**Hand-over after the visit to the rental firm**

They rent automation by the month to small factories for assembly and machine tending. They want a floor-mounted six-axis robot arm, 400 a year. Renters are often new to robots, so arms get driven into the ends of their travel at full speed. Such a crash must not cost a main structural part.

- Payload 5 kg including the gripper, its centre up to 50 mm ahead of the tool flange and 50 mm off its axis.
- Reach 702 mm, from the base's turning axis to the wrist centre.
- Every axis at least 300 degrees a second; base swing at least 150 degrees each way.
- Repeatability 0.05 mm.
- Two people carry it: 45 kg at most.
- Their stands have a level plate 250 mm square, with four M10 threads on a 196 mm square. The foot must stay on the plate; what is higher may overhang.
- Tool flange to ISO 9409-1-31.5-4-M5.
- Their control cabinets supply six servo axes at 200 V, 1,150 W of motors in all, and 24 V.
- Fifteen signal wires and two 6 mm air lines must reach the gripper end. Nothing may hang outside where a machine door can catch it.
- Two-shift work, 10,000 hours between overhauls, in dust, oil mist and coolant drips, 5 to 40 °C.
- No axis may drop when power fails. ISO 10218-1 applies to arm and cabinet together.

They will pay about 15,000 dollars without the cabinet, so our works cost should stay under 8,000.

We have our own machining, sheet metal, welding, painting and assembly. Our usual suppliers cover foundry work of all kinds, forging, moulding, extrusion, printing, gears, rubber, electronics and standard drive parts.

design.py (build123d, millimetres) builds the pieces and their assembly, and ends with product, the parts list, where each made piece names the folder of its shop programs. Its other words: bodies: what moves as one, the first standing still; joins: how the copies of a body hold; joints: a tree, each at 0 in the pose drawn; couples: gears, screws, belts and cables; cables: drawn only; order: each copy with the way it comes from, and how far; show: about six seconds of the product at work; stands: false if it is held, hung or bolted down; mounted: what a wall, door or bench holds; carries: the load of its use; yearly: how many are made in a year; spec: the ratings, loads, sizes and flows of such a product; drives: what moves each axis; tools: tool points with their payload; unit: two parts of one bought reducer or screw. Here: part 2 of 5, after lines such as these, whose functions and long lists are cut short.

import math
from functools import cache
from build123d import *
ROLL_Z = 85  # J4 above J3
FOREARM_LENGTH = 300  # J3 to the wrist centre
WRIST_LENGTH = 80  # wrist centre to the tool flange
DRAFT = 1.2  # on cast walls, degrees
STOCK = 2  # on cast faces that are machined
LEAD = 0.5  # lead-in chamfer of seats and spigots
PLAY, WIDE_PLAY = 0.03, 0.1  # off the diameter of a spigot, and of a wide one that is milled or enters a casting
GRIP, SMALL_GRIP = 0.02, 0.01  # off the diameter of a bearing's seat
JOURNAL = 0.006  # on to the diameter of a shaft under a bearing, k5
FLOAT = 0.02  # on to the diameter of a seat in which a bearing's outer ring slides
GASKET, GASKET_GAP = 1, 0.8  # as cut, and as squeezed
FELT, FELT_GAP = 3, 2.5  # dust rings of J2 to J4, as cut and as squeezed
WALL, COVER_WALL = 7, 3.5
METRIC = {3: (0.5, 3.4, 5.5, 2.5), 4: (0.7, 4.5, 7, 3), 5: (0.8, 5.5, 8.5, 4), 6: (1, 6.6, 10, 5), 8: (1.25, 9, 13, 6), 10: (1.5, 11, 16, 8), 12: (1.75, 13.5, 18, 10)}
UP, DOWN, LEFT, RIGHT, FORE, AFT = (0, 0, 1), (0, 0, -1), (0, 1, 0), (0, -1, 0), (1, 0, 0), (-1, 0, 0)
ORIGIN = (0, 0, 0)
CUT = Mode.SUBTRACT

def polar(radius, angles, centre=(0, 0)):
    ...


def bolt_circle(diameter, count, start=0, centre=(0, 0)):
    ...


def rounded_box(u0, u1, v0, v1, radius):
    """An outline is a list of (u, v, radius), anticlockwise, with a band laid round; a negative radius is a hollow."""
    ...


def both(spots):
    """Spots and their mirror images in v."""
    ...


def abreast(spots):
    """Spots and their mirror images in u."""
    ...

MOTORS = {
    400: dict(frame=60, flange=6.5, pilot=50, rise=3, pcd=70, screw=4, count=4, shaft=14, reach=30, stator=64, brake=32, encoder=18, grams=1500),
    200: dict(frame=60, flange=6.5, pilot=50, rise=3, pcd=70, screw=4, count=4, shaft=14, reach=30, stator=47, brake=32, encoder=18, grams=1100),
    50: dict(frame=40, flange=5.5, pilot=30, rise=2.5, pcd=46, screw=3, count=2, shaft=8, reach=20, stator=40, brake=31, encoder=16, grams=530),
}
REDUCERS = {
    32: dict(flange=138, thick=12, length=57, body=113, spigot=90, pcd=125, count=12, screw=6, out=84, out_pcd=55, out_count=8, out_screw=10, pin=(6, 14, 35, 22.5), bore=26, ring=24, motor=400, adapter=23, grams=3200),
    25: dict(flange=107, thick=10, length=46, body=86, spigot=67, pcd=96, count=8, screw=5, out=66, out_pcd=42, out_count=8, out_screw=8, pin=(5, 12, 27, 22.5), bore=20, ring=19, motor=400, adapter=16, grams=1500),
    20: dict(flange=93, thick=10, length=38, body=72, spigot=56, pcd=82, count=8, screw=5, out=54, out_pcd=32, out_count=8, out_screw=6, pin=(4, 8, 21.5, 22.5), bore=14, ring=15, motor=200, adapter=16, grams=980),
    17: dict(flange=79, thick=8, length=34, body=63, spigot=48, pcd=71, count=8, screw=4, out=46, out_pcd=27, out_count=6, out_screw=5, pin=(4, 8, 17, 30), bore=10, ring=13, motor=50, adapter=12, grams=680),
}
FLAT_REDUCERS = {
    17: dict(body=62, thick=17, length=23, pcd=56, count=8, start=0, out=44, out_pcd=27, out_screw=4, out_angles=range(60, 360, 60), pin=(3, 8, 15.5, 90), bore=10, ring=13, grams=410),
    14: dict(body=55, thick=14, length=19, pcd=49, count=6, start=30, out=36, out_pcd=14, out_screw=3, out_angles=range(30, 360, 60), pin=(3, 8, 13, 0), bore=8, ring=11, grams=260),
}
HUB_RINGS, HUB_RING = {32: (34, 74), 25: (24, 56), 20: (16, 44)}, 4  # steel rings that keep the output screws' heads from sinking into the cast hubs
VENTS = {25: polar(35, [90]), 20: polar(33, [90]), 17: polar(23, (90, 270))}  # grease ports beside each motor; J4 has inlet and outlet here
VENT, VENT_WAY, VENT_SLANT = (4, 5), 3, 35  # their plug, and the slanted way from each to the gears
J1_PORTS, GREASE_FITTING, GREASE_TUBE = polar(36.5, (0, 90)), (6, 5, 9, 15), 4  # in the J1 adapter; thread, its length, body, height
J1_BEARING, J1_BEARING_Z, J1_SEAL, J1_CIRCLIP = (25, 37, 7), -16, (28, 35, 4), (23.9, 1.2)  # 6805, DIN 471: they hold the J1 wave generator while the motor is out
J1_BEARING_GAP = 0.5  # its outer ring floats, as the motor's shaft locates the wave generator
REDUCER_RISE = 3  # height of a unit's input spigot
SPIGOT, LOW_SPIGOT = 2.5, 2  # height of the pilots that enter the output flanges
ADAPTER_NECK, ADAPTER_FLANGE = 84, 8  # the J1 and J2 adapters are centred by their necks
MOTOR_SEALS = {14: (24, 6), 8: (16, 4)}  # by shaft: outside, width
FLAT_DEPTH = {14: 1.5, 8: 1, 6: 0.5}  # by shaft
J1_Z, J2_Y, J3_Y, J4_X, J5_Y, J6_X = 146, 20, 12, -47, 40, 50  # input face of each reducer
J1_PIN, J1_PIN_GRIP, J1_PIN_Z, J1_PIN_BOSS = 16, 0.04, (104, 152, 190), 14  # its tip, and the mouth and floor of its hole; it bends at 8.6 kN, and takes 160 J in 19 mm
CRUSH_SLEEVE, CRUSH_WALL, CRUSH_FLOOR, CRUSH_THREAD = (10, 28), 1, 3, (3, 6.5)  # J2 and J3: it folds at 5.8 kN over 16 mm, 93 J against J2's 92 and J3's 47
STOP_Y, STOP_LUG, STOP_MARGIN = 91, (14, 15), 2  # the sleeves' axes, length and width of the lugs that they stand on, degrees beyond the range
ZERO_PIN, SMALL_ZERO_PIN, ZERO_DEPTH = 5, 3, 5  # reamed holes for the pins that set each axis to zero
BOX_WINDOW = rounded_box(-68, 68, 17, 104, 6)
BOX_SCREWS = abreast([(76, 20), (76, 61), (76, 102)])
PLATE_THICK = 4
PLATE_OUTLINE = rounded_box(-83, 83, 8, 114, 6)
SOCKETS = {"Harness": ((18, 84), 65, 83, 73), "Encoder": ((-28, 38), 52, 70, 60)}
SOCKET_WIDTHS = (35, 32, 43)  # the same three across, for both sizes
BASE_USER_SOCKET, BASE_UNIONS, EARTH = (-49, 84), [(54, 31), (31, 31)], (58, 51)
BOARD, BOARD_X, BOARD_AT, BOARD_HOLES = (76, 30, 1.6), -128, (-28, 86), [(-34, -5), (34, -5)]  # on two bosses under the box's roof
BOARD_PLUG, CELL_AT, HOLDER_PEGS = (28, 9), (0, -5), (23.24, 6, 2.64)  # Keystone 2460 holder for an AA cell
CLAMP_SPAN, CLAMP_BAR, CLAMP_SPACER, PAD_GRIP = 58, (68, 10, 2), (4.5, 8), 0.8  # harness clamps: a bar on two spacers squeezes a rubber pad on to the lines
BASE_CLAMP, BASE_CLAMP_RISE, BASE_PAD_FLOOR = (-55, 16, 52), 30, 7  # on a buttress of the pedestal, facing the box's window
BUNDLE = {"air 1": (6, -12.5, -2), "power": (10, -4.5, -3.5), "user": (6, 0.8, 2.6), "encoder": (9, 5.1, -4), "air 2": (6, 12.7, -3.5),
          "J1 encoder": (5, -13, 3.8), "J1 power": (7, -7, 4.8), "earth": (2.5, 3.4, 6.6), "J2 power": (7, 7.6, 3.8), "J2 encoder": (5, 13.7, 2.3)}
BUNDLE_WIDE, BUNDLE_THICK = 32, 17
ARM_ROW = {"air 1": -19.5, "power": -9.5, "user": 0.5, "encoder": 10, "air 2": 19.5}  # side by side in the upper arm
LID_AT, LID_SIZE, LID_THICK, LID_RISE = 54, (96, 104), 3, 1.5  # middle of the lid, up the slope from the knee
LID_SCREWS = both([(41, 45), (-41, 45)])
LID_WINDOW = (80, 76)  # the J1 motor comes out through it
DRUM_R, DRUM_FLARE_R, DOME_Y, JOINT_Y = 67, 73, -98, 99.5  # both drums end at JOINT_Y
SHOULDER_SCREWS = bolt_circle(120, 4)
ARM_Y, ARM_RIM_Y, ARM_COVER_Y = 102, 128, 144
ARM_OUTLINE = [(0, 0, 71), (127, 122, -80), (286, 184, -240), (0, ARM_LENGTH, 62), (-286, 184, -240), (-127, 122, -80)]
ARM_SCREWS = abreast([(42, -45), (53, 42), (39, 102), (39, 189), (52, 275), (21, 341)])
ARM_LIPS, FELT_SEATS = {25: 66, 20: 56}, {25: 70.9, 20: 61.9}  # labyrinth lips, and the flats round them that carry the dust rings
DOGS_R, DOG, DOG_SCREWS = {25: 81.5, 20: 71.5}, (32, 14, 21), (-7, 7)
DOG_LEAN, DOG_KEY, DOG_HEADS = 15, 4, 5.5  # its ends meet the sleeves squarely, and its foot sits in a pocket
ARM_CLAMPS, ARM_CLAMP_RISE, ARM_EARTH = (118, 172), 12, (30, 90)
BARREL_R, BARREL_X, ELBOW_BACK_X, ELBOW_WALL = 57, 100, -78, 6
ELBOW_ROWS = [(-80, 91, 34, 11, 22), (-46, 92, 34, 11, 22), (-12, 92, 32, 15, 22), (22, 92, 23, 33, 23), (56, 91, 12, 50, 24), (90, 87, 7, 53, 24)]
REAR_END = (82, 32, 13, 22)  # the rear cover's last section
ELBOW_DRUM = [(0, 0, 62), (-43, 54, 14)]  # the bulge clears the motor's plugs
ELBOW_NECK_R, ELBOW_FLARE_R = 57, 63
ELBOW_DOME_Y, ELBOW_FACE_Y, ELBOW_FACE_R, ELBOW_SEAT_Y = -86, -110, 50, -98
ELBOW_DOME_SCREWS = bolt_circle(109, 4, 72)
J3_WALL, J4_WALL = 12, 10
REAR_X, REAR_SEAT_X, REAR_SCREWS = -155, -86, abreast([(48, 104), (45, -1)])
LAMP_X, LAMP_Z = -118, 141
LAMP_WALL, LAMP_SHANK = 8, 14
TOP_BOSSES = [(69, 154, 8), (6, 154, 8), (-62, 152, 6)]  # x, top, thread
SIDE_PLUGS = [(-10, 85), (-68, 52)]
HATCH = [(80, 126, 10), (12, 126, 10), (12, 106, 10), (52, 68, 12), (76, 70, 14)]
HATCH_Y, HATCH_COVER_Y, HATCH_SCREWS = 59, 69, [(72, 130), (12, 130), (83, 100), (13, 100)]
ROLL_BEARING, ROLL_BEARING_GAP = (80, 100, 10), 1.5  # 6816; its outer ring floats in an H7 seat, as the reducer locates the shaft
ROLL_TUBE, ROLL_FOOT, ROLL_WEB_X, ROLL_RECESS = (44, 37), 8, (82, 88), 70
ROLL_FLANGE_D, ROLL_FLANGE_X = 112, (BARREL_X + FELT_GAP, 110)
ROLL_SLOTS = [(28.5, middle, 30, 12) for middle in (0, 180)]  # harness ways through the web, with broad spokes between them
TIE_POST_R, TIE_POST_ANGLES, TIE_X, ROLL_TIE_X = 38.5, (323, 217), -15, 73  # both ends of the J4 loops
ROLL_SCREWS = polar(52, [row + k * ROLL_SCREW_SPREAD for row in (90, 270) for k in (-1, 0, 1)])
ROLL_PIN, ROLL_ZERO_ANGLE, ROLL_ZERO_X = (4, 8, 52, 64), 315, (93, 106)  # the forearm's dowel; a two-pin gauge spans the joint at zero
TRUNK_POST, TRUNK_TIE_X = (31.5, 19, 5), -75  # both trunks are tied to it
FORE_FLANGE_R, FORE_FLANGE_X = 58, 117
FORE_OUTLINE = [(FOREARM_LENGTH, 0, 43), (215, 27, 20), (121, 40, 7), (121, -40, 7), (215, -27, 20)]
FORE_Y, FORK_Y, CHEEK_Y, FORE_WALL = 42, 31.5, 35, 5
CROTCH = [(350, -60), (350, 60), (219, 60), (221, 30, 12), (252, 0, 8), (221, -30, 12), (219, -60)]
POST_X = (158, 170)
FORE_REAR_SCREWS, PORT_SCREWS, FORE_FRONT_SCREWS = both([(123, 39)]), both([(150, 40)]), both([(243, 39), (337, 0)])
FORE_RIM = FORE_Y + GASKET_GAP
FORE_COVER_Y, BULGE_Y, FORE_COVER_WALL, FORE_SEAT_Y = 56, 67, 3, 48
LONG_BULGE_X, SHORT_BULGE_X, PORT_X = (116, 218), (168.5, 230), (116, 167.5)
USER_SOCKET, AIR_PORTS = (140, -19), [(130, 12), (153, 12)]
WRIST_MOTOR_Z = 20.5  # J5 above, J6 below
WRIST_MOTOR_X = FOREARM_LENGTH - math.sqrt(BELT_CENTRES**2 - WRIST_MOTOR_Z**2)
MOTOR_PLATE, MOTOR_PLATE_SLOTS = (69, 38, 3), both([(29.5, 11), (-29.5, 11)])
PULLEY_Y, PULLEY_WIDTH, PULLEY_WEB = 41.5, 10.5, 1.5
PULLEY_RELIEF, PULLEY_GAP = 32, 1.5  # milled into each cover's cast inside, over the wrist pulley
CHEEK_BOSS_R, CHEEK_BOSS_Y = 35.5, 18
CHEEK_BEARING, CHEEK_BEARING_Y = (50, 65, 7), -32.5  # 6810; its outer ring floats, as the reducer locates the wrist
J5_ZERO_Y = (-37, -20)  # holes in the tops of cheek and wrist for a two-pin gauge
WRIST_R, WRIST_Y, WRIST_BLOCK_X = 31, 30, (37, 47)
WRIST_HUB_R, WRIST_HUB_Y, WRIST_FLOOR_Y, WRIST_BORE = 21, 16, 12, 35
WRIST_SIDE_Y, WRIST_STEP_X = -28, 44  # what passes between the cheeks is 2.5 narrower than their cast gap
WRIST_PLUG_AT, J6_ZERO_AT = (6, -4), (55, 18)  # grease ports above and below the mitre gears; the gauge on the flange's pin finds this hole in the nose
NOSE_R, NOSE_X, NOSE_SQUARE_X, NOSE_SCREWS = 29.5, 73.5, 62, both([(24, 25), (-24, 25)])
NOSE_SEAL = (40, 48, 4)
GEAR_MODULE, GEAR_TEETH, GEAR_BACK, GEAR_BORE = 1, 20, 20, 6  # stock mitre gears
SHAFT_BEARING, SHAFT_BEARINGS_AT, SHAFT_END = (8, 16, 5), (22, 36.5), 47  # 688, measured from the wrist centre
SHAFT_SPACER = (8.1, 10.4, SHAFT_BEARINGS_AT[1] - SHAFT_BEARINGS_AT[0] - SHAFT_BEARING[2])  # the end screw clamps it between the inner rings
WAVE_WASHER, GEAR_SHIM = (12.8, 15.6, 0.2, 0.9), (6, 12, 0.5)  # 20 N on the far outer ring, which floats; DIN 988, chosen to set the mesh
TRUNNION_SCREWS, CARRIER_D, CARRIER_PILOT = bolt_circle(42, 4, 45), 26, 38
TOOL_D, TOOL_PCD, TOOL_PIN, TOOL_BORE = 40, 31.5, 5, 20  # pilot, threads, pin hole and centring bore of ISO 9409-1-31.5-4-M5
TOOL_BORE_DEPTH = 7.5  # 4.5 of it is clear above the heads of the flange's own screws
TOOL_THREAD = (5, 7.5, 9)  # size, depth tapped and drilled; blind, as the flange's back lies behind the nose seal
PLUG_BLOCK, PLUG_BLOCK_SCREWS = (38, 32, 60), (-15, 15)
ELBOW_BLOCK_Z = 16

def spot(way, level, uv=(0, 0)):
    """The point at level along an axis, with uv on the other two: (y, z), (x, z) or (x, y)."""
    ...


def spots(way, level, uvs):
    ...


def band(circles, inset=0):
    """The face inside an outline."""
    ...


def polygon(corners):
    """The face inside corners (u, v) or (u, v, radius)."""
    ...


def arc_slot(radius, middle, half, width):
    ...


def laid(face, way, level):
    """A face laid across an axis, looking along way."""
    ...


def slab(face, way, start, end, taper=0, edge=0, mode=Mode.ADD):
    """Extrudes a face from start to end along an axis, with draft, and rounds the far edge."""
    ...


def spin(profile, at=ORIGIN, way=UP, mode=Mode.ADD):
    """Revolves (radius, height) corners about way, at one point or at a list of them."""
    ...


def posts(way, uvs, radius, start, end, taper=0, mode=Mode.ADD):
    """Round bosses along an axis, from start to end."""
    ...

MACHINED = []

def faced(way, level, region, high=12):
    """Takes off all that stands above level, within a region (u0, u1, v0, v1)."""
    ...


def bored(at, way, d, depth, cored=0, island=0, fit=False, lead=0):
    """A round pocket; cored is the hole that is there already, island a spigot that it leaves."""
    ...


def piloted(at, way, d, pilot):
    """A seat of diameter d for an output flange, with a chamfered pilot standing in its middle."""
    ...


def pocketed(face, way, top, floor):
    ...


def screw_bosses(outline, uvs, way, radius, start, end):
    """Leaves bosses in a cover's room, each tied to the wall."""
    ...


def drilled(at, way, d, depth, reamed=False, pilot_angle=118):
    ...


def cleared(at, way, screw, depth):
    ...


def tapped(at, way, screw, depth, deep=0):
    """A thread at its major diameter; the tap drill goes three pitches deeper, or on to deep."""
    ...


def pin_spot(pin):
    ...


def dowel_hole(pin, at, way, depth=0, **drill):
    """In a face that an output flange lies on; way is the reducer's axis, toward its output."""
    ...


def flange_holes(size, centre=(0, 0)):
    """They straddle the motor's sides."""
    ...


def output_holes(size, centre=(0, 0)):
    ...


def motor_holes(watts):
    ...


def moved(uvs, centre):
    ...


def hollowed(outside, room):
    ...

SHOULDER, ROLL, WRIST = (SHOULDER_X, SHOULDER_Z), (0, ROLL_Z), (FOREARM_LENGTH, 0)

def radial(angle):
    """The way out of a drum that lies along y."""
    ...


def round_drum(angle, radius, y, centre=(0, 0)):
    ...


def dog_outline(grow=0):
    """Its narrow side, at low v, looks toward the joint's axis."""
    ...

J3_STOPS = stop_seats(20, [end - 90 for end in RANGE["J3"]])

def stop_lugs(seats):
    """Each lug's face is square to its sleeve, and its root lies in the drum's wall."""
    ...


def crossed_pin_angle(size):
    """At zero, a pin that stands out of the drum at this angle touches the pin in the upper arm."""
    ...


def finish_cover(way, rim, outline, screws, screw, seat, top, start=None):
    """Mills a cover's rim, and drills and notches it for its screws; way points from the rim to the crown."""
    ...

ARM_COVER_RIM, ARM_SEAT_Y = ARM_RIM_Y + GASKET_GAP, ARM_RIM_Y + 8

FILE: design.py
@cache
def arm_cover_casting():
    with BuildPart() as room:
        slab(band(ARM_OUTLINE, 5), LEFT, ARM_COVER_RIM - STOCK, ARM_COVER_Y - COVER_WALL, taper=6, edge=7)
        screw_bosses(ARM_OUTLINE, ARM_SCREWS, LEFT, 8, ARM_COVER_Y, ARM_RIM_Y - 5)
    with BuildPart() as cover:
        slab(band(ARM_OUTLINE, 0.5), LEFT, ARM_COVER_RIM - STOCK, ARM_COVER_Y, taper=6, edge=11)
    return cover.part, room.part


@cache
def make_arm_cover():
    with BuildPart() as cover:
        add(hollowed(*arm_cover_casting()))
        finish_cover(LEFT, ARM_COVER_RIM, ARM_OUTLINE, ARM_SCREWS, 4, ARM_SEAT_Y, ARM_COVER_Y)
    return cover.part


# ---- Elbow
def elbow_section(crown, y, z, radius):
    return [(0, crown, BARREL_R), (-y, z, radius), (y, z, radius)]


REAR_SECTION = elbow_section(*ELBOW_ROWS[0][1:])


def barrel(inset):
    with BuildPart() as body:
        loft([laid(band(elbow_section(*row), inset), FORE, x) for x, *row in ELBOW_ROWS])
    return body.part


@cache
def elbow_outside():
    with BuildPart() as elbow:
        add(barrel(0))
        slab(band(ELBOW_DRUM), LEFT, 0, ELBOW_DOME_Y - STOCK, taper=DRAFT)
        fillet([e for e in elbow.edges(Select.NEW) if e.bounding_box().min.Y < -1], 8)
        spin([(0, -1), (ELBOW_NECK_R + 1.5, -1), (ELBOW_NECK_R, 64, 15), (ELBOW_FLARE_R, 78, 12), (ELBOW_FLARE_R, JOINT_Y + STOCK), (0, JOINT_Y + STOCK)], way=LEFT)
        spin([(0, 80), (BARREL_R - 6, 80), (BARREL_R + 1, 88, 3), (BARREL_R + 1, BARREL_X + STOCK), (0, BARREL_X + STOCK)], spot(FORE, 0, ROLL), FORE)
        stop_lugs(J3_STOPS)
        slab(band(HATCH, -1), LEFT, 10, HATCH_Y + STOCK, taper=DRAFT)
        for x, top, thread in TOP_BOSSES:
            spin([(0, 130), (thread + 7, 130), (thread + 3, top, 1.5), (0, top)], (x, 0, 0))
        slab(band(rounded_box(TOP_BOSSES[0][0], 93, -9, 9, 3)), UP, 135, 151, taper=5, edge=1.5)
    return elbow.part


@cache
def elbow_room():
    seat_y, seat_x = J3_Y + REDUCERS[20]["thick"], J4_X + REDUCERS[17]["thick"]
    neck = ELBOW_NECK_R - ELBOW_WALL
    with BuildPart() as room:
        add(barrel(ELBOW_WALL))
        slab(band(ELBOW_DRUM, ELBOW_WALL + 1), LEFT, -8, ELBOW_DOME_Y - 25)
        spin([(0, -10), (neck + 1, -10), (neck, 66, 15), (ELBOW_FLARE_R - 8, 80, 10), (ELBOW_FLARE_R - 8, JOINT_Y + 25), (0, JOINT_Y + 25)], way=LEFT)
        slab(band(HATCH, 5), LEFT, 14, HATCH_Y - 8)
        posts(LEFT, HATCH_SCREWS, 5.5, HATCH_Y + STOCK, HATCH_Y - 15, mode=CUT)
        slab(band(HATCH_WINDOW), LEFT, HATCH_Y - 10, HATCH_Y + 15)
        slab(band([(*ROLL, BARREL_R + 3)]), FORE, BARREL_X - 15, BARREL_X + 5, mode=CUT)
        posts(FORE, [ROLL], ROLL_BEARING[1] / 2 - 3, BARREL_X - 20, BARREL_X + 25)
        slab(band([(0, -12, 48), (0, 0, 49)]), LEFT, seat_y - STOCK, seat_y + J3_WALL, mode=CUT)
        slab(polygon([(-70, 0), (-70, -70), (70, -70), (70, 20), (44, 20)]), LEFT, seat_y - STOCK, seat_y + J3_WALL, mode=CUT)
        posts(LEFT, [(0, 0)], REDUCERS[20]["body"] / 2 - STOCK, 0, 50)
        slab(band([(0, ROLL_Z, 41), (0, ROLL_Z + 30, 62)]), FORE, seat_x - STOCK, seat_x + J4_WALL, mode=CUT)
        posts(FORE, [ROLL], REDUCERS[17]["body"] / 2 - STOCK, seat_x - 10, seat_x + 20)
        posts(FORE, polar(TIE_POST_R, TIE_POST_ANGLES, ROLL), 4, seat_x + 4, TIE_X + 6, mode=CUT)
        posts(FORE, [TRUNK_POST[:2]], TRUNK_POST[2], -42, TRUNK_TIE_X - 1, mode=CUT)
        posts(LEFT, ELBOW_DOME_SCREWS, 5.5, ELBOW_DOME_Y - STOCK, ELBOW_DOME_Y + 15, mode=CUT)
        posts(FORE, REAR_SCREWS, 6, ELBOW_BACK_X - 5, ELBOW_BACK_X + 15, mode=CUT)
        slab(band(rounded_box(-22, 22, -12, ELBOW_BLOCK_Z + 7, 4)), FORE, ELBOW_BACK_X - 5, ELBOW_BACK_X + 9, mode=CUT)
    return room.part


HATCH_WINDOW = [(68, 115, 8), (28, 115, 8), (30, 102, 8), (55, 74, 8), (68, 74, 8)]


def roll_zero_hole(x, radius, centre=(0, 0)):
    drilled(spots(FORE, x, polar(radius, [ROLL_ZERO_ANGLE], centre)), (0, *polar(1, [ROLL_ZERO_ANGLE])[0]), SMALL_ZERO_PIN, 4, reamed=True)


@cache
def make_elbow_housing():
    seat_y, seat_x, reach = J3_Y + REDUCERS[20]["thick"], J4_X + REDUCERS[17]["thick"], ELBOW_FLARE_R + 1
    with BuildPart() as elbow:
        add(hollowed(elbow_outside(), elbow_room()))
        faced(LEFT, JOINT_Y, (-reach, reach, -reach, reach))
        bored((0, JOINT_Y, 0), LEFT, 2 * ARM_LIPS[20] + 1, 5, cored=110, lead=LEAD)
        pocketed(band(HATCH, -2), LEFT, HATCH_Y + STOCK + 1, HATCH_Y)
        tapped(spots(LEFT, HATCH_Y, HATCH_SCREWS), LEFT, 4, 9)
        faced(RIGHT, ELBOW_DOME_Y, (-reach, reach, -reach, reach + 4))
        bored((0, seat_y - 3, 0), RIGHT, REDUCERS[20]["flange"] + 2, 3, cored=64)
        bored((0, seat_y, 0), RIGHT, REDUCERS[20]["body"], J3_WALL + 1, cored=68, fit=True, lead=LEAD)
        tapped(spots(RIGHT, seat_y, flange_holes(20)), RIGHT, 5, J3_WALL + 2)
        tapped(spots(RIGHT, ELBOW_DOME_Y, ELBOW_DOME_SCREWS), RIGHT, 4, 9.5)
        faced(AFT, ELBOW_BACK_X, (-BARREL_R - 1, BARREL_R + 1, -13, ROLL_Z + BARREL_R + 8))
        bored(spot(AFT, seat_x - 3, ROLL), AFT, REDUCERS[17]["flange"] + 5, 3, cored=55)
        bored(spot(AFT, seat_x, ROLL), AFT, REDUCERS[17]["body"], J4_WALL + 1, cored=59, fit=True, lead=LEAD)
        tapped(spots(AFT, seat_x, flange_holes(17, ROLL)), AFT, 4, J4_WALL + 2)
        tapped(spots(AFT, ELBOW_BACK_X, REAR_SCREWS), AFT, 4, 10)
        tapped(spots(AFT, ELBOW_BACK_X, [(y, ELBOW_BLOCK_Z) for y in PLUG_BLOCK_SCREWS]), AFT, 3, 11)
        faced(FORE, BARREL_X, (-BARREL_R - 2, BARREL_R + 2, ROLL_Z - BARREL_R - 2, ROLL_Z + BARREL_R + 2))
        bored(spot(FORE, BARREL_X, ROLL), FORE, ROLL_BEARING[1], ROLL_BEARING[2] + ROLL_BEARING_GAP, cored=94, fit=True, lead=LEAD)
        for x, top, thread in TOP_BOSSES:
            tapped([(x, 0, top)], UP, thread, top - ROLL_Z - BARREL_R + 5)
        tapped(spots(LEFT, BARREL_R + 0.5, SIDE_PLUGS), LEFT, 4, ELBOW_WALL + 3)
        for foot, way, _ in J3_STOPS:
            tapped([foot], way, *CRUSH_THREAD)
        drilled([round_drum(crossed_pin_angle(20), ELBOW_FLARE_R, STOP_Y)], radial(crossed_pin_angle(20)), ZERO_PIN, ZERO_DEPTH, reamed=True)
        roll_zero_hole(ROLL_ZERO_X[0], BARREL_R + 1, ROLL)
    return elbow.part


ELBOW_DOME_RIM = ELBOW_DOME_Y - GASKET_GAP


def elbow_dome_body(inset):
    """Upright at the rim, then drawn in from the teardrop to a round face."""
    (x, z, tip), face = ELBOW_DRUM[1], ELBOW_FACE_Y + inset
    share = (ELBOW_FACE_R - tip + 0.2) / math.hypot(x, z)
    levels = [(ELBOW_DOME_RIM + STOCK, band(ELBOW_DRUM, 2 + inset)), (ELBOW_SEAT_Y + inset / 3, band(ELBOW_DRUM, 2.6 + inset)),
              (face + 2.5, band([(0, 0, ELBOW_FACE_R + 4), (x * (share + 0.09), z * (share + 0.09), tip)], inset * 0.7)),
              (face, band([(0, 0, ELBOW_FACE_R), (x * share, z * share, tip)], inset * 0.5))]
    with BuildPart() as body:
        loft([laid(section, RIGHT, y) for y, section in levels], ruled=True)
    return body.part


@cache
def elbow_dome_casting():
    with BuildPart() as room:
        add(elbow_dome_body(4))
        screw_bosses(ELBOW_DRUM, ELBOW_DOME_SCREWS, LEFT, 8, ELBOW_FACE_Y, ELBOW_DOME_RIM + 6)
    return elbow_dome_body(0), room.part


@cache
def make_elbow_dome():
    with BuildPart() as dome:
        add(hollowed(*elbow_dome_casting()))
        finish_cover(RIGHT, ELBOW_DOME_RIM, ELBOW_DRUM, ELBOW_DOME_SCREWS, 4, ELBOW_SEAT_Y, ELBOW_FACE_Y)
    return dome.part


REAR_RIM = ELBOW_BACK_X - GASKET_GAP


def rear_cover_body(inset):
    """The crown falls toward the rounded back."""
    crown, y, z, radius = REAR_END
    with BuildPart() as body:
        loft([laid(band(REAR_SECTION, inset), AFT, REAR_RIM + STOCK), laid(band([(0, crown, BARREL_R - 2), (-y, z, radius), (y, z, radius)], inset), AFT, REAR_X + inset)], ruled=True)
        fillet(body.faces().sort_by(Axis.X)[0].edges(), 13 - inset)
    return body.part


@cache
def rear_cover_casting():
    with BuildPart() as room:
        add(rear_cover_body(4))
        slab(band(rounded_box(-11, 11, LAMP_Z - LAMP_WALL, LAMP_Z + 20, 4)), AFT, REAR_X, LAMP_X + 12, mode=CUT)
        for y, z in REAR_SCREWS:
            slab(band([(y, z, 11.5), (y + math.copysign(14, y), z + (3 if z > ROLL_Z else -8), 12.5)]), AFT, REAR_X, REAR_RIM + 5, taper=1, mode=CUT)
    with BuildPart() as cover:
        add(rear_cover_body(0))
        for y, z in REAR_SCREWS:
            slab(band([(y, z, 7.6), (y + math.copysign(14, y), z + (3 if z > ROLL_Z else -8), 8.5)]), AFT, REAR_X - 1, REAR_SEAT_X - 1.5, taper=1, mode=CUT)
    return cover.part, room.part


@cache
def make_rear_cover():
    with BuildPart() as cover:
        add(hollowed(*rear_cover_casting()))
        faced(FORE, REAR_RIM, (-BARREL_R - 4, BARREL_R + 4, -15, ROLL_Z + BARREL_R + 10))
        cleared(spots(FORE, REAR_RIM, REAR_SCREWS), FORE, 4, 9)
        bored(spots(AFT, REAR_SEAT_X - 2, REAR_SCREWS), AFT, 12, 2)
        bored((LAMP_X, 0, LAMP_Z + 5), UP, 20, 5)
        drilled([(LAMP_X, 0, LAMP_Z)], UP, 10.2, LAMP_WALL + 1)
    return cover.part


HATCH_RIM, HATCH_SEAT_Y = HATCH_Y + GASKET_GAP, HATCH_Y + 5


@cache
def cable_cover_casting():
    with BuildPart() as cover:
        slab(band(HATCH), LEFT, HATCH_RIM - STOCK, HATCH_COVER_Y, taper=5, edge=6)
    with BuildPart() as room:
        slab(band(HATCH_WINDOW), LEFT, HATCH_RIM - STOCK, HATCH_COVER_Y - 5, taper=8, edge=2)
    return cover.part, room.part


@cache
def make_cable_cover():
    with BuildPart() as cover:
        add(hollowed(*cable_cover_casting()))
        finish_cover(LEFT, HATCH_RIM, HATCH, HATCH_SCREWS, 4, HATCH_SEAT_Y, HATCH_COVER_Y)
    return cover.part


# ---- Forearm
WRIST_MOTORS = {LEFT: (WRIST_MOTOR_X, WRIST_MOTOR_Z), RIGHT: (WRIST_MOTOR_X, -WRIST_MOTOR_Z)}


@cache
def forearm_outside():
    with BuildPart() as forearm:
        for side in (1, -1):
            slab(band(FORE_OUTLINE), LEFT, 0, side * (FORE_Y + STOCK), taper=1)
        spin([(0, ROLL_FLANGE_X[1] - SPIGOT - STOCK), (ROLL_RECESS / 2 + 1.5, ROLL_FLANGE_X[1] - SPIGOT - STOCK), (ROLL_RECESS / 2 + 2.5, ROLL_FLANGE_X[1] - STOCK),
              (FORE_FLANGE_R, ROLL_FLANGE_X[1] - STOCK), (FORE_FLANGE_R, FORE_FLANGE_X, 1.5), (0, FORE_FLANGE_X)], way=FORE)
    return forearm.part


@cache
def fork_gap():
    with BuildPart() as gap:
        slab(polygon(CROTCH), LEFT, -FORK_Y, FORK_Y)
        spin([(0, CHEEK_BOSS_Y), (CHEEK_BOSS_R, CHEEK_BOSS_Y, 1.5), (CHEEK_BOSS_R, FORK_Y + 1), (0, FORK_Y + 1)], spot(LEFT, 0, WRIST), LEFT, CUT)
        for way, (x, z) in WRIST_MOTORS.items():  # keeps the outer front screw of each motor plate blind
            u, v = MOTOR_PLATE_SLOTS[0]
            slab(band([(x + u, z + way[1] * v, 4), (x + u - 8, z + way[1] * v, 6)]), LEFT, way[1] * (FORK_Y + 1), way[1] * (CHEEK_Y - 11), edge=1, mode=CUT)
        posts(LEFT, [WRIST], FLAT_REDUCERS[17]["out"] / 2 + 1.5, 0, FORE_Y + 10)
        posts(LEFT, [WRIST], CHEEK_BEARING[1] / 2 - 3, 0, -FORE_Y - 10)
    return gap.part


@cache
def forearm_room():
    high, front, floor = FORE_OUTLINE[2][1] + FORE_OUTLINE[2][2] - FORE_WALL, WRIST_MOTOR_X + 22.5, CHEEK_Y + 1.5
    with BuildPart() as room:
        for side in (1, -1):
            slab(band(FORE_OUTLINE, FORE_WALL), LEFT, side * floor, side * (FORE_Y + 12))
        posts(LEFT, [WRIST], 40, -FORE_Y - STOCK, FORE_Y + STOCK, mode=CUT)
        slab(polygon([(FORE_FLANGE_X + 2, -high + 0.5, 3), (front, -high + 0.5, 2), (front, -27), (242, 0, 4), (front, 27), (front, high - 0.5, 2), (FORE_FLANGE_X + 2, high - 0.5, 3)]), LEFT, -FORK_Y + 3, FORK_Y - 3)
        slab(band(rounded_box(FORE_FLANGE_X + 4, POST_X[0], -34, 34, 5)), LEFT, -floor - 1, floor + 1)
        slab(band(rounded_box(POST_X[1], front - 0.5, -high + 0.7, high - 0.7, 2)), LEFT, -floor - 1, floor + 1)
        posts(FORE, [(0, 0)], ROLL_RECESS / 2 - 4, ROLL_FLANGE_X[1] - 20, FORE_FLANGE_X + 6)
        for side, screws in ((1, FORE_REAR_SCREWS + FORE_FRONT_SCREWS), (-1, FORE_REAR_SCREWS + PORT_SCREWS + FORE_FRONT_SCREWS)):
            posts(LEFT, screws, 4.5, side * (FORK_Y - 1), side * (FORE_Y + STOCK), mode=CUT)
    return room.part

@cache
def make_forearm():
    flat, rear = FLAT_REDUCERS[17], ROLL_FLANGE_X[1]
    ledge = J5_Y - flat["thick"]
    with BuildPart() as forearm:
        add(hollowed(forearm_outside(), [forearm_room(), fork_gap()]))
        for way, screws in ((LEFT, FORE_REAR_SCREWS + FORE_FRONT_SCREWS), (RIGHT, FORE_REAR_SCREWS + PORT_SCREWS + FORE_FRONT_SCREWS)):
            side, (x, z) = way[1], WRIST_MOTORS[way]
            pocketed(band(rounded_box(FORE_FLANGE_X - 3.5, FOREARM_LENGTH + 50, -54, 54, 7)), way, side * (FORE_Y + 16), side * FORE_Y)
            pocketed(band(rounded_box(x - 38, x + 38, -41, 41, 4.5)), way, side * (CHEEK_Y + 3), side * CHEEK_Y)
            tapped(spots(way, side * FORE_Y, screws), way, 3, 7)
            tapped(spots(way, side * CHEEK_Y, moved(MOTOR_PLATE_SLOTS, (x, z))), way, 3, 7.5)
        bored(spot(LEFT, FORE_Y, WRIST), LEFT, flat["body"], FORE_Y - ledge, cored=flat["out"] + 3, fit=True, lead=LEAD)
        tapped(spots(LEFT, ledge, bolt_circle(flat["pcd"], flat["count"], flat["start"], WRIST)), LEFT, 3, ledge - CHEEK_BOSS_Y + 1)
        bored(spot(RIGHT, -FORE_Y, WRIST), RIGHT, CHEEK_BEARING[1] + FLOAT, FORE_Y - FORK_Y + 1, cored=CHEEK_BEARING[1] - 6, fit=True, lead=LEAD)
        piloted((rear, 0, 0), AFT, 2 * FORE_FLANGE_R + 4, ROLL_RECESS - WIDE_PLAY)
        cleared(spots(AFT, rear, ROLL_SCREWS), AFT, 4, FORE_FLANGE_X - rear)
        dowel_hole(ROLL_PIN, (rear, 0, 0), FORE, ROLL_PIN[1] / 2 + 0.5, pilot_angle=180)  # its flat floor stays 1.5 under the cast face
        drilled([(FOREARM_LENGTH, J5_ZERO_Y[0], FORE_OUTLINE[0][2])], UP, SMALL_ZERO_PIN, ZERO_DEPTH, reamed=True)
    return forearm.part


COVER_OUTLINE = [FORE_OUTLINE[0], FORE_OUTLINE[1], (180, 27, 20), (180, -27, 20), FORE_OUTLINE[4]]


FORE_COVER_HIGH = FORE_OUTLINE[2][1] + FORE_OUTLINE[2][2] - 0.6
PORT_OUTLINE, PORT_RIM = rounded_box(*PORT_X, -FORE_COVER_HIGH, FORE_COVER_HIGH, 6), FORE_SEAT_Y + GASKET_GAP


@cache
def forearm_cover_casting(kind):
    """A raised box over the motors and, with nose, a flat round-ended lid over the belt. The short cover runs on under the port cover as a frame."""
    side, level, bulge, screws, nose = FOREARM_COVERS[kind]
    rim, box = side * (level - STOCK), rounded_box(*bulge, -FORE_COVER_HIGH, FORE_COVER_HIGH, 6)
    frame_, deck = rounded_box(PORT_X[0], bulge[0] + 14, -FORE_COVER_HIGH, FORE_COVER_HIGH, 6), side * (FORE_SEAT_Y + STOCK)
    with BuildPart() as room:
        slab(band(box, FORE_COVER_WALL + 0.2), LEFT, rim, side * (BULGE_Y - FORE_COVER_WALL - 0.2), taper=1.5, edge=1.5)
        if nose:
            slab(band(COVER_OUTLINE, 4.4), LEFT, rim, side * (FORE_COVER_Y - FORE_COVER_WALL), taper=9, edge=6)
            slab(polygon([(100, -60), (bulge[0] + 12, -60), (bulge[0] + 12, 60), (100, 60)]), LEFT, rim, side * BULGE_Y, mode=CUT)
            slab(band(box, FORE_COVER_WALL + 0.2), LEFT, rim, side * (BULGE_Y - FORE_COVER_WALL - 0.2), taper=1.5, edge=1.5)
        if kind == "short":
            slab(band(PORT_OUTLINE, 4), LEFT, rim, deck, taper=1.5)
        for uv in screws:
            screw_bosses(FORE_OUTLINE, [uv], LEFT, 7 if uv in FORE_FRONT_SCREWS else 6.5, side * BULGE_Y, side * (FORE_Y - 5))
    with BuildPart() as cover:
        if nose:
            slab(band(COVER_OUTLINE, 0.9), LEFT, rim, side * FORE_COVER_Y, taper=9, edge=9)
            slab(polygon([(100, -60), (bulge[0] + 12, -60), (bulge[0] + 12, 60), (100, 60)]), LEFT, rim, side * BULGE_Y, mode=CUT)
        slab(band(box), LEFT, rim, side * BULGE_Y, taper=1.5, edge=3)
        if kind == "short":
            slab(band(frame_), LEFT, rim, deck, taper=1.5)
    return cover.part, room.part


FOREARM_COVERS = {
    "long": (1, FORE_RIM, LONG_BULGE_X, FORE_REAR_SCREWS + FORE_FRONT_SCREWS, True),
    "short": (-1, FORE_RIM, SHORT_BULGE_X, FORE_REAR_SCREWS + PORT_SCREWS + FORE_FRONT_SCREWS, True),
    "port": (-1, PORT_RIM, PORT_X, FORE_REAR_SCREWS + PORT_SCREWS, False),
}
BULGE_SEAT_Y = BULGE_Y - 5


def pulley_relief(way):
    """way points from the cover to the fork."""
    bored(spot(way, -sum(way) * (PULLEY_Y + PULLEY_WIDTH), WRIST), way, PULLEY_RELIEF, PULLEY_GAP)


@cache
def make_long_cover():
    with BuildPart() as cover:
        add(hollowed(*forearm_cover_casting("long")))
        finish_cover(LEFT, FORE_RIM, COVER_OUTLINE, FORE_FRONT_SCREWS, 3, FORE_SEAT_Y, FORE_COVER_Y, LONG_BULGE_X[0] - 3)
        cleared(spots(RIGHT, FORE_RIM, FORE_REAR_SCREWS), RIGHT, 3, BULGE_SEAT_Y - FORE_RIM)
        bored(spots(LEFT, BULGE_Y, FORE_REAR_SCREWS), LEFT, 6, BULGE_Y - BULGE_SEAT_Y)
        pulley_relief(RIGHT)
    return cover.part


@cache
def make_short_cover():
    with BuildPart() as cover:
        add(hollowed(*forearm_cover_casting("short")))
        finish_cover(RIGHT, -FORE_RIM, COVER_OUTLINE, FORE_FRONT_SCREWS, 3, -FORE_SEAT_Y, -FORE_COVER_Y, PORT_X[0] - 3)
        cleared(spots(LEFT, -FORE_RIM, FORE_REAR_SCREWS + PORT_SCREWS), LEFT, 3, FORE_SEAT_Y + STOCK - FORE_RIM)
        pocketed(band(rounded_box(PORT_X[0] - 8, SHORT_BULGE_X[0] - 0.1, -56, 56, 6.5)), RIGHT, -FORE_SEAT_Y - STOCK - 0.5, -FORE_SEAT_Y)
        pulley_relief(LEFT)
    return cover.part


USER_HOLE, UNION_HOLE = 22.2, 12.2


@cache
def make_port_cover():
    screws = FORE_REAR_SCREWS + PORT_SCREWS
    with BuildPart() as cover:
        add(hollowed(*forearm_cover_casting("port")))
        faced(LEFT, -PORT_RIM, (PORT_X[0] - 3, PORT_X[1] + 3, -50, 50))
        cleared(spots(LEFT, -PORT_RIM, screws), LEFT, 3, BULGE_SEAT_Y - PORT_RIM)
        bored(spots(RIGHT, -BULGE_Y, screws), RIGHT, 6, BULGE_Y - BULGE_SEAT_Y)
        bored(spot(RIGHT, -BULGE_Y, USER_SOCKET), RIGHT, USER_HOLE, 4)
        drilled(spots(RIGHT, -BULGE_Y, AIR_PORTS), RIGHT, UNION_HOLE, 4)
    return cover.part


# ---- Turned and milled pieces. A turned profile is (radius, length): its outside, then its bore, each from the low end.
def turned(outside, bore=(), at=ORIGIN, way=UP):
    MACHINED.append(dict(kind="turn", way=way, at=[at], outside=outside, bore=list(bore)))
    spin([*outside, *(list(bore)[::-1] or [(0, outside[-1][1]), (0, outside[0][1])])], at, way)


def vent_ways(size):
    """From the recess down to the end of each grease port."""
    recess, slant = -REDUCER_RISE - 0.3, math.radians(VENT_SLANT)
    meet = VENT[1] + 1.5 - REDUCERS[size]["adapter"]
    long = (recess - meet) / math.sin(slant) + 2.5
    for u, v in VENTS[size]:
        way = Vector(-u, -v).normalized() * math.cos(slant) + Vector(0, 0, math.sin(slant))
        drilled([tuple(Vector(u, v, meet) + way * long)], tuple(way), VENT_WAY, long)


def motor_adapter(size):
    """Between motor and reducer; z = 0 on the reducer, the motor below."""
    r = REDUCERS[size]
    m, low, rim, recess = MOTORS[r["motor"]], -r["adapter"], r["flange"] / 2, -REDUCER_RISE - 0.3
    step, neck, flange = low + m["rise"] + 0.5, (ADAPTER_NECK - WIDE_PLAY) / 2, ADAPTER_FLANGE if size >= 25 else -low
    lower = [(neck - LEAD, low), (neck, low + LEAD), (neck, -flange), (rim - LEAD, -flange), (rim, LEAD - flange)] if size >= 25 else [(rim - LEAD, low), (rim, low + LEAD)]
    if size == 32:  # the bearing goes in from the motor's side, the seal from the reducer's
        seat, seal, floor = (J1_BEARING[1] + FLOAT) / 2, J1_SEAL[1] / 2, J1_BEARING_Z + J1_BEARING[2] + J1_BEARING_GAP
        middle = [(seat + LEAD, step), (seat, step + LEAD), (seat, floor), (seal - 1.5, floor), (seal - 1.5, recess - J1_SEAL[2]), (seal, recess - J1_SEAL[2]), (seal, recess - LEAD), (seal + LEAD, recess)]
    else:
        seal, width = MOTOR_SEALS[m["shaft"]]
        middle = [(seal / 2 + LEAD, step), (seal / 2, step + LEAD), (seal / 2, step + width), (seal / 2 - 2, step + width), (seal / 2 - 2, recess)]
    with BuildPart() as adapter:
        turned([*lower, (rim, -LEAD), (rim - LEAD, 0)],
               [(m["pilot"] / 2 + LEAD, low), (m["pilot"] / 2, low + LEAD), (m["pilot"] / 2, step), *middle, (r["spigot"] / 2, recess), (r["spigot"] / 2, -LEAD), (r["spigot"] / 2 + LEAD, 0)])
        cleared(spots(DOWN, -flange, flange_holes(size)), DOWN, r["screw"], flange)
        tapped(spots(DOWN, low, motor_holes(r["motor"])), DOWN, m["screw"], 8 if m["screw"] == 4 else 5.5)
        if size == 32:
            tapped(spots(DOWN, low, J1_PORTS), DOWN, GREASE_FITTING[0], GREASE_FITTING[1] + 2, recess - low + 0.5)
        else:
            tapped(spots(DOWN, low, VENTS[size]), DOWN, VENT[0], VENT[1] + 1.1, VENT[1] + 2.2)
            vent_ways(size)
    return adapter.part


@cache
def make_turret_adapter():
    return motor_adapter(32)


@cache
def make_large_adapter():
    return motor_adapter(25)


@cache
def make_elbow_adapter():
    return motor_adapter(20)


@cache
def make_roll_adapter():
    return motor_adapter(17)


ROLL_FOOT_X, ROLL_SEAL_R = J4_X + REDUCERS[17]["length"], 51


@cache
def make_roll_shaft():
    pilot, tube, inner = (REDUCERS[17]["bore"] - PLAY) / 2, ROLL_TUBE[0] / 2, ROLL_TUBE[1] / 2
    seat, rim, (back, front), foot = (ROLL_BEARING[0] + JOURNAL) / 2, ROLL_FLANGE_D / 2, ROLL_FLANGE_X, ROLL_FOOT_X
    with BuildPart() as shaft:
        turned([(pilot - LEAD, foot - SPIGOT), (pilot, foot - SPIGOT + LEAD), (pilot, foot), (tube - LEAD, foot), (tube, foot + LEAD), (tube, ROLL_WEB_X[0] - 2), (tube + 2, ROLL_WEB_X[0]),
                (seat - 1, ROLL_WEB_X[0]), (seat, ROLL_WEB_X[0] + 1), (seat, BARREL_X), (seat + 2.5, BARREL_X), (seat + 2.5, BARREL_X + 0.6), (ROLL_SEAL_R, BARREL_X + 0.6), (ROLL_SEAL_R, back),
                (rim - LEAD, back), (rim, back + LEAD), (rim, front - LEAD), (rim - LEAD, front)],
               [(0, foot - SPIGOT), (0, foot + ROLL_FOOT), (inner, foot + ROLL_FOOT), (inner, ROLL_WEB_X[1]), (ROLL_RECESS / 2, ROLL_WEB_X[1]), (ROLL_RECESS / 2, front - LEAD), (ROLL_RECESS / 2 + LEAD, front)], way=FORE)
        cleared(spots(AFT, foot, output_holes(17)), AFT, REDUCERS[17]["out_screw"], ROLL_FOOT)
        dowel_hole(REDUCERS[17]["pin"], (foot, 0, 0), FORE)
        drilled([spot(FORE, front, pin_spot(ROLL_PIN))], FORE, ROLL_PIN[0], ROLL_PIN[1] / 2, reamed=True)
        roll_zero_hole(ROLL_ZERO_X[1], rim)
        tapped(spots(FORE, front, ROLL_SCREWS), FORE, 4, front - back + 2)
        for slot in ROLL_SLOTS:
            pocketed(arc_slot(*slot), FORE, ROLL_WEB_X[1], ROLL_WEB_X[0] - 2.5)
    return shaft.part


J5_FACE_Y, J6_FACE_X = J5_Y - FLAT_REDUCERS[17]["length"], J6_X + FLAT_REDUCERS[14]["length"]
J5_OUTPUT_SCREWS = polar(FLAT_REDUCERS[17]["out_pcd"] / 2, FLAT_REDUCERS[17]["out_angles"])
J6_OUTPUT_SCREWS = polar(FLAT_REDUCERS[14]["out_pcd"] / 2, FLAT_REDUCERS[14]["out_angles"])
J6_SCREWS = bolt_circle(FLAT_REDUCERS[14]["pcd"], FLAT_REDUCERS[14]["count"], FLAT_REDUCERS[14]["start"])
WRIST_SQUARE = rounded_box(-WRIST_Y, WRIST_Y, -WRIST_R, WRIST_R, 6)


def wrist_side():
    return polygon([(-WRIST_R, -WRIST_R, WRIST_R - 0.5), (WRIST_BLOCK_X[1], -WRIST_R), (WRIST_BLOCK_X[1], WRIST_R), (-WRIST_R, WRIST_R, WRIST_R - 0.5)])


@cache
def make_wrist_body():
    back, front = WRIST_BLOCK_X
    pilot = (FLAT_REDUCERS[17]["bore"] - PLAY) / 2
    with BuildPart() as wrist:
        slab(wrist_side(), LEFT, -WRIST_Y, WRIST_Y)
        slab(band(WRIST_SQUARE), FORE, -WRIST_R - 1, front + 1, mode=Mode.INTERSECT)
        slab(polygon([(-40, -40), (back, -40), (back, 40), (-40, 40)]), LEFT, WRIST_HUB_Y, WRIST_Y + 1, mode=CUT)  # room for the cheek's boss
        spin([(0, WRIST_HUB_Y), (WRIST_HUB_R, WRIST_HUB_Y), (WRIST_HUB_R, J5_FACE_Y), (pilot, J5_FACE_Y), (pilot, J5_FACE_Y + LOW_SPIGOT - LEAD), (pilot - LEAD, J5_FACE_Y + LOW_SPIGOT), (0, J5_FACE_Y + LOW_SPIGOT)], way=LEFT)
        slab(polygon([(-40, -40), (WRIST_STEP_X, -40), (WRIST_STEP_X, 40), (-40, 40)]), LEFT, WRIST_SIDE_Y, -WRIST_Y - 1, mode=CUT)
        bored((0, WRIST_SIDE_Y, 0), RIGHT, WRIST_BORE, WRIST_FLOOR_Y - WRIST_SIDE_Y, fit=True, lead=LEAD)
        tapped(spots(RIGHT, WRIST_SIDE_Y, TRUNNION_SCREWS), RIGHT, 3, 8)
        dowel_hole(FLAT_REDUCERS[17]["pin"], (0, J5_FACE_Y, 0), RIGHT, J5_FACE_Y - WRIST_FLOOR_Y + 0.5)
        drilled([(0, J5_FACE_Y + LOW_SPIGOT, 0)], LEFT, 4, J5_FACE_Y + LOW_SPIGOT - WRIST_FLOOR_Y + 0.5)  # grease way to J5
        for way in (UP, DOWN):
            tapped([spot(way, way[2] * WRIST_R, WRIST_PLUG_AT)], way, VENT[0], VENT[1] + 1.1, WRIST_R - WRIST_BORE / 2 + 2.5)
        drilled([(0, J5_ZERO_Y[1], WRIST_R)], UP, SMALL_ZERO_PIN, ZERO_DEPTH, reamed=True)
        cleared(spots(LEFT, J5_FACE_Y, J5_OUTPUT_SCREWS), LEFT, 4, J5_FACE_Y - WRIST_FLOOR_Y)
        bored((front, 0, 0), FORE, CARRIER_D, front - 10, fit=True, lead=LEAD)
        tapped(spots(FORE, front, J6_SCREWS), FORE, 3, 9)
        tapped(spots(FORE, front, NOSE_SCREWS), FORE, 3, 6)
    return wrist.part


@cache
def make_wrist_nose():
    back, (bore, seal, width) = WRIST_BLOCK_X[1], NOSE_SEAL
    with BuildPart() as nose:
        slab(band(WRIST_SQUARE), FORE, back, NOSE_SQUARE_X)
        spin([(0, NOSE_SQUARE_X), (NOSE_R, NOSE_SQUARE_X), (NOSE_R, NOSE_X - 1), (NOSE_R - 1, NOSE_X), (0, NOSE_X)], way=FORE)
        bored((back, 0, 0), AFT, FLAT_REDUCERS[14]["body"] + 0.1, NOSE_X - width - 2 - back, fit=True, lead=LEAD)
        bored((NOSE_X, 0, 0), FORE, seal, width, fit=True, lead=LEAD)
        bored((NOSE_X - width, 0, 0), FORE, bore + 2, 2.5)
        cleared(spots(FORE, NOSE_SQUARE_X, NOSE_SCREWS), FORE, 3, NOSE_SQUARE_X - back)
        drilled([spot(RIGHT, -WRIST_Y, J6_ZERO_AT)], RIGHT, SMALL_ZERO_PIN, 4, reamed=True)
    return nose.part


def shaft_seats(end):
    """The bore of a gear cartridge: a tight seat that takes the gear's thrust, a shoulder, and a sliding seat with room for the wave washer."""
    seat, loose, (near, far) = (SHAFT_BEARING[1] - SMALL_GRIP) / 2, (SHAFT_BEARING[1] + FLOAT) / 2, SHAFT_BEARINGS_AT
    floor, ledge, neck = near + SHAFT_BEARING[2], far - WAVE_WASHER[3], WAVE_WASHER[0] / 2
    return [(seat + LEAD, near), (seat, near + LEAD), (seat, floor), (neck, floor), (neck, ledge), (loose, ledge), (loose, end - LEAD), (loose + LEAD, end)]


TRUNNION_SEAT = 37.5


@cache
def make_trunnion():
    near, spigot, journal, lip = SHAFT_BEARINGS_AT[0], (WRIST_BORE - PLAY) / 2, (CHEEK_BEARING[0] + JOURNAL) / 2, CHEEK_BEARING[2] - CHEEK_BEARING_Y
    with BuildPart() as trunnion:
        turned([(spigot - LEAD, near), (spigot, near + LEAD), (spigot, -WRIST_SIDE_Y), (journal - LEAD, -WRIST_SIDE_Y), (journal, LEAD - WRIST_SIDE_Y), (journal, lip), (journal + 2, lip),
                (journal + 2, PULLEY_Y - LEAD), (journal + 2 - LEAD, PULLEY_Y)], shaft_seats(PULLEY_Y), way=RIGHT)
        cleared(spots(RIGHT, -PULLEY_Y, TRUNNION_SCREWS), RIGHT, 3, PULLEY_Y + WRIST_SIDE_Y)
        bored(spots(RIGHT, -PULLEY_Y, TRUNNION_SCREWS), RIGHT, 6, PULLEY_Y - TRUNNION_SEAT)
    return trunnion.part


@cache
def make_bearing_carrier():
    near, sleeve, rim, pilot, back = SHAFT_BEARINGS_AT[0], (CARRIER_D - PLAY) / 2, FLAT_REDUCERS[14]["body"] / 2, (CARRIER_PILOT - PLAY) / 2, WRIST_BLOCK_X[1]
    with BuildPart() as carrier:
        turned([(sleeve - LEAD, near), (sleeve, near + LEAD), (sleeve, back), (rim - LEAD, back), (rim, back + LEAD), (rim, J6_X - LEAD), (rim - LEAD, J6_X), (pilot, J6_X),
                (pilot, J6_X + 1.2), (pilot - 0.3, J6_X + 1.5)], shaft_seats(J6_X + 1.5), way=FORE)
        cleared(spots(FORE, J6_X, J6_SCREWS), FORE, 3, J6_X - back)
        drilled([(J6_X + 1.5, 0, -(CARRIER_D + SHAFT_BEARING[1]) / 4)], FORE, 2.5, J6_X + 2 - near)  # grease way to J6
    return carrier.part


def flat(shaft, start, end):
    """Takes a driving flat off a shaft that stands along z."""
    slab(polygon([(shaft / 2 - FLAT_DEPTH[shaft], -shaft), (shaft, -shaft), (shaft, shaft), (shaft / 2 - FLAT_DEPTH[shaft], shaft)]), UP, start, end, mode=CUT)


GEAR_SEAT = 7.2
SHAFT_FLATS = [(GEAR_BORE, GEAR_SEAT - 1, GEAR_BACK - 1), (SHAFT_BEARING[0], PULLEY_Y + 0.2, SHAFT_END + 1)]


@cache
def make_gear_shaft():
    seat, journal, near, collar = (GEAR_BORE - 0.01) / 2, (SHAFT_BEARING[0] + JOURNAL) / 2, SHAFT_BEARINGS_AT[0], GEAR_BACK + GEAR_SHIM[2]
    with BuildPart() as shaft:
        turned([(seat - 0.3, GEAR_SEAT), (seat, GEAR_SEAT + 0.3), (seat, collar), (journal + 1, collar), (journal + 1, near), (journal, near), (journal, SHAFT_END - 0.3), (journal - 0.3, SHAFT_END)])
        tapped([(0, 0, SHAFT_END)], UP, 3, 5.5)
        for sizes in SHAFT_FLATS:
            flat(*sizes)
    return shaft.part


@cache
def make_bearing_spacer():
    bore, outside, length = SHAFT_SPACER
    with BuildPart() as spacer:
        turned([(outside / 2 - 0.2, 0), (outside / 2, 0.2), (outside / 2, length - 0.2), (outside / 2 - 0.2, length)], [(bore / 2, 0), (bore / 2, length)])
    return spacer.part


@cache
def make_stop_pin():
    """Its tip is at z = 0, with a thread for the puller."""
    radius, length = (J1_PIN + J1_PIN_GRIP) / 2, J1_PIN_Z[2] - J1_PIN_Z[0]
    with BuildPart() as pin:
        turned([(radius - 1, 0), (radius, 1), (radius, length - 1), (radius - 1, length)])
        tapped([ORIGIN], DOWN, 6, 9)
    return pin.part


@cache
def make_crush_sleeve():
    radius, length = CRUSH_SLEEVE[0] / 2, CRUSH_SLEEVE[1]
    with BuildPart() as sleeve:
        turned([(radius - 0.3, 0), (radius, 0.3), (radius, length - 0.3), (radius - 0.3, length)], [(0, 0), (0, CRUSH_FLOOR), (radius - CRUSH_WALL, CRUSH_FLOOR), (radius - CRUSH_WALL, length)])
        cleared([ORIGIN], DOWN, CRUSH_THREAD[0], CRUSH_FLOOR)
    return sleeve.part


TOOL_SEAT_X = WRIST_LENGTH - TOOL_BORE_DEPTH


@cache
def make_tool_flange():
    pilot, rim = (FLAT_REDUCERS[14]["bore"] - PLAY) / 2, TOOL_D / 2
    with BuildPart() as flange:
        turned([(pilot - LEAD, J6_FACE_X - LOW_SPIGOT), (pilot, J6_FACE_X - LOW_SPIGOT + LEAD), (pilot, J6_FACE_X), (rim - LEAD, J6_FACE_X), (rim, J6_FACE_X + LEAD), (rim, WRIST_LENGTH - LEAD), (rim - LEAD, WRIST_LENGTH)], way=FORE)
        bored((WRIST_LENGTH, 0, 0), FORE, TOOL_BORE, TOOL_BORE_DEPTH, fit=True, lead=LEAD)
        tapped(spots(FORE, WRIST_LENGTH, bolt_circle(TOOL_PCD, 4, 45)), FORE, *TOOL_THREAD)
        drilled(spots(FORE, WRIST_LENGTH, polar(TOOL_PCD / 2, [90])), FORE, TOOL_PIN, 6, reamed=True)
        cleared(spots(FORE, TOOL_SEAT_X, J6_OUTPUT_SCREWS), FORE, 3, TOOL_SEAT_X - J6_FACE_X)
        tapped([(TOOL_SEAT_X, 0, 0)], FORE, VENT[0], TOOL_SEAT_X - J6_FACE_X + LOW_SPIGOT + 1.5)  # J6's grease port
        dowel_hole(FLAT_REDUCERS[14]["pin"], (J6_FACE_X, 0, 0), FORE)
    return flange.part


# ---- Pieces cut from sheet; each lies on z = 0
def holed(uvs, d):
    with Locations(*uvs):
        Circle(d / 2, mode=CUT)


def socket_holes(kind):
    return abreast(both([(SOCKETS[kind][2] / 2, SOCKET_WIDTHS[1] / 2)]))


@cache
def make_connector_plate():
    with BuildPart() as plate:
        with BuildSketch():
            add(band(PLATE_OUTLINE))
            for at, cutout, _, _ in SOCKETS.values():
                with Locations(at):
                    RectangleRounded(cutout, SOCKET_WIDTHS[0], 2, mode=CUT)
            holed(BOX_SCREWS, METRIC[4][1])
            holed([BASE_USER_SOCKET], USER_HOLE)
            holed(BASE_UNIONS, UNION_HOLE)
        extrude(amount=PLATE_THICK)
        tapped(spots(UP, PLATE_THICK, [EARTH, *[uv for kind in SOCKETS for uv in moved(socket_holes(kind), SOCKETS[kind][0])]]), UP, 4, PLATE_THICK + 1.5)
    return plate.part


@cache
def make_turret_lid():
    with BuildPart() as lid:
        with BuildSketch():
            RectangleRounded(*LID_SIZE, 7)
            holed(LID_SCREWS, METRIC[4][1])
        extrude(amount=LID_THICK)
    return lid.part


@cache
def make_motor_plate():
    length, width, thick = MOTOR_PLATE
    with BuildPart() as plate:
        with BuildSketch():
            RectangleRounded(length + 2, width + 2, 4)
            holed([(0, 0)], MOTORS[50]["pilot"] + 0.3)
            with Locations(*MOTOR_PLATE_SLOTS):
                SlotOverall(METRIC[3][1] + 2.5, METRIC[3][1], mode=CUT)  # the plate slides to tension the belt
        extrude(amount=thick)
        tapped(spots(UP, thick, motor_holes(50)), UP, 3, thick + 1.5)
    return plate.part


@cache
def make_clamp_bar():
    with BuildPart() as bar:
        with BuildSketch():
            RectangleRounded(*CLAMP_BAR[:2], 3)
            holed([(-CLAMP_SPAN / 2, 0), (CLAMP_SPAN / 2, 0)], METRIC[4][1])
        extrude(amount=CLAMP_BAR[2])
    return bar.part


def hub_ring(size):
    bore, outside = HUB_RINGS[size]
    with BuildPart() as ring_:
        with BuildSketch():
            Circle(outside / 2)
            Circle(bore / 2, mode=CUT)
            holed(output_holes(size), METRIC[REDUCERS[size]["out_screw"]][1])
        extrude(amount=HUB_RING)
    return ring_.part


@cache
def make_pedestal_ring():
    return hub_ring(32)


@cache
def make_shoulder_ring():
    return hub_ring(25)


@cache
def make_elbow_ring():
    return hub_ring(20)


@cache
def make_stop_dog():
    screws = spots(UP, DOG[2], [(x, 0) for x in DOG_SCREWS])
    with BuildPart() as dog:
        slab(dog_outline(), UP, 0, DOG[2])
        cleared(screws, UP, 5, DOG[2])
        bored(screws, UP, 10, DOG_HEADS)
    return dog.part


def clamp_pad(rise, openings):
    """It stands on y = 0, and is cut 0.4 higher than the bar leaves room for; an opening is (middle, width, bottom, top)."""
    half = (CLAMP_SPAN - CLAMP_SPACER[1]) / 2
    with BuildPart() as pad:
        with BuildSketch():
            add(band(rounded_box(-half, half, 0, rise + 0.4, 1)))
            for middle, wide, low, high in openings:
                add(band(rounded_box(middle - wide / 2, middle + wide / 2, low, high, min(0.45 * wide, 6))), mode=CUT)
        extrude(amount=CLAMP_BAR[1])
    return pad.part


@cache
def make_arm_pad():
    return clamp_pad(ARM_CLAMP_RISE, [(x, BUNDLE[name][0] - PAD_GRIP, -10, BUNDLE[name][0] - PAD_GRIP) for name, x in ARM_ROW.items()])


@cache
def make_base_pad():
    """It wraps the whole bundle, and is opened at the slit."""
    return clamp_pad(BASE_CLAMP_RISE, [(0, BUNDLE_WIDE - PAD_GRIP, BASE_PAD_FLOOR + PAD_GRIP / 2, BASE_PAD_FLOOR + BUNDLE_THICK - PAD_GRIP / 2), (0, 2, -10, BASE_CLAMP_RISE / 2)])


def gasket(outer, inner, screws, screw=4):
    with BuildPart() as sheet:
        with BuildSketch(mode=Mode.PRIVATE) as opening:
            add(inner)
            holed(screws, 2 * screw + 3)
        with BuildSketch():
            add(outer)
            add(opening.sketch, mode=CUT)
            holed(screws, METRIC[screw][1])
        extrude(amount=GASKET)
    return sheet.part


@cache
def make_plate_gasket():
    return gasket(band(PLATE_OUTLINE), band(BOX_WINDOW), BOX_SCREWS)


@cache
def make_lid_gasket():
    outer, inner = (band(rounded_box(-length / 2, length / 2, -width / 2, width / 2, 7)) for length, width in (LID_SIZE, LID_WINDOW))
    return gasket(outer, inner, LID_SCREWS)


@cache
def make_shoulder_gasket():
    return gasket(band([(0, 0, DRUM_R - 1.2)]), band([(0, 0, DRUM_R - 7)]), SHOULDER_SCREWS)


@cache
def make_arm_gasket():
    return gasket(band(ARM_OUTLINE, 0.6), band(ARM_OUTLINE, 6), ARM_SCREWS)


@cache
def make_elbow_gasket():
    return gasket(band(ELBOW_DRUM, 2), band(ELBOW_DRUM, 7), ELBOW_DOME_SCREWS)


@cache
def make_rear_gasket():
    return gasket(band(REAR_SECTION, 0.2), band(REAR_SECTION, 5), REAR_SCREWS)

@cache
def make_hatch_gasket():
    return gasket(band(HATCH), band(HATCH_WINDOW), HATCH_SCREWS)


@cache
def make_forearm_gasket():
    return gasket(band(FORE_OUTLINE, 0.8), band(FORE_OUTLINE, FORE_WALL), FORE_REAR_SCREWS + PORT_SCREWS + FORE_FRONT_SCREWS, 3)


@cache
def make_port_gasket():
    return gasket(band(PORT_OUTLINE, 0.2), band(PORT_OUTLINE, 4), FORE_REAR_SCREWS + PORT_SCREWS, 3)


def dust_ring(seat, outside):
    with BuildPart() as felt:
        with BuildSketch():
            Circle(outside)
            Circle(seat + 0.2, mode=CUT)
        extrude(amount=FELT)
    return felt.part


@cache
def make_shoulder_dust_ring():
    return dust_ring(ARM_LIPS[25], FELT_SEATS[25] - 0.4)


@cache
def make_elbow_dust_ring():
    return dust_ring(ARM_LIPS[20], FELT_SEATS[20] - 0.4)


@cache
def make_roll_dust_ring():
    return dust_ring(ROLL_SEAL_R, ROLL_FLANGE_D / 2)


@cache
def make_battery_board():
    u, v, peg = HOLDER_PEGS
    with BuildPart() as board:
        with BuildSketch():
            RectangleRounded(*BOARD[:2], 2)
            holed(BOARD_HOLES, 3.2)
            holed(moved([(-u, v), (u, -v)], CELL_AT), peg)
        extrude(amount=BOARD[2])
    return board.part


def ring(inner, outer, low, high, mode=Mode.ADD):
    spin([(inner, low), (outer, low), (outer, high), (inner, high)], mode=mode)


def holes(uvs, d, start, end):
    posts(UP, uvs, d / 2, start, end, mode=CUT)


def flatted_bore(shaft, start, end):
    with BuildSketch(mode=Mode.PRIVATE) as bore:
        Circle(shaft / 2 + 0.005)
        with Locations((shaft - FLAT_DEPTH[shaft] + 0.01, 0)):
            Rectangle(shaft, shaft, mode=CUT)
    slab(bore.face(), UP, start, end, mode=CUT)
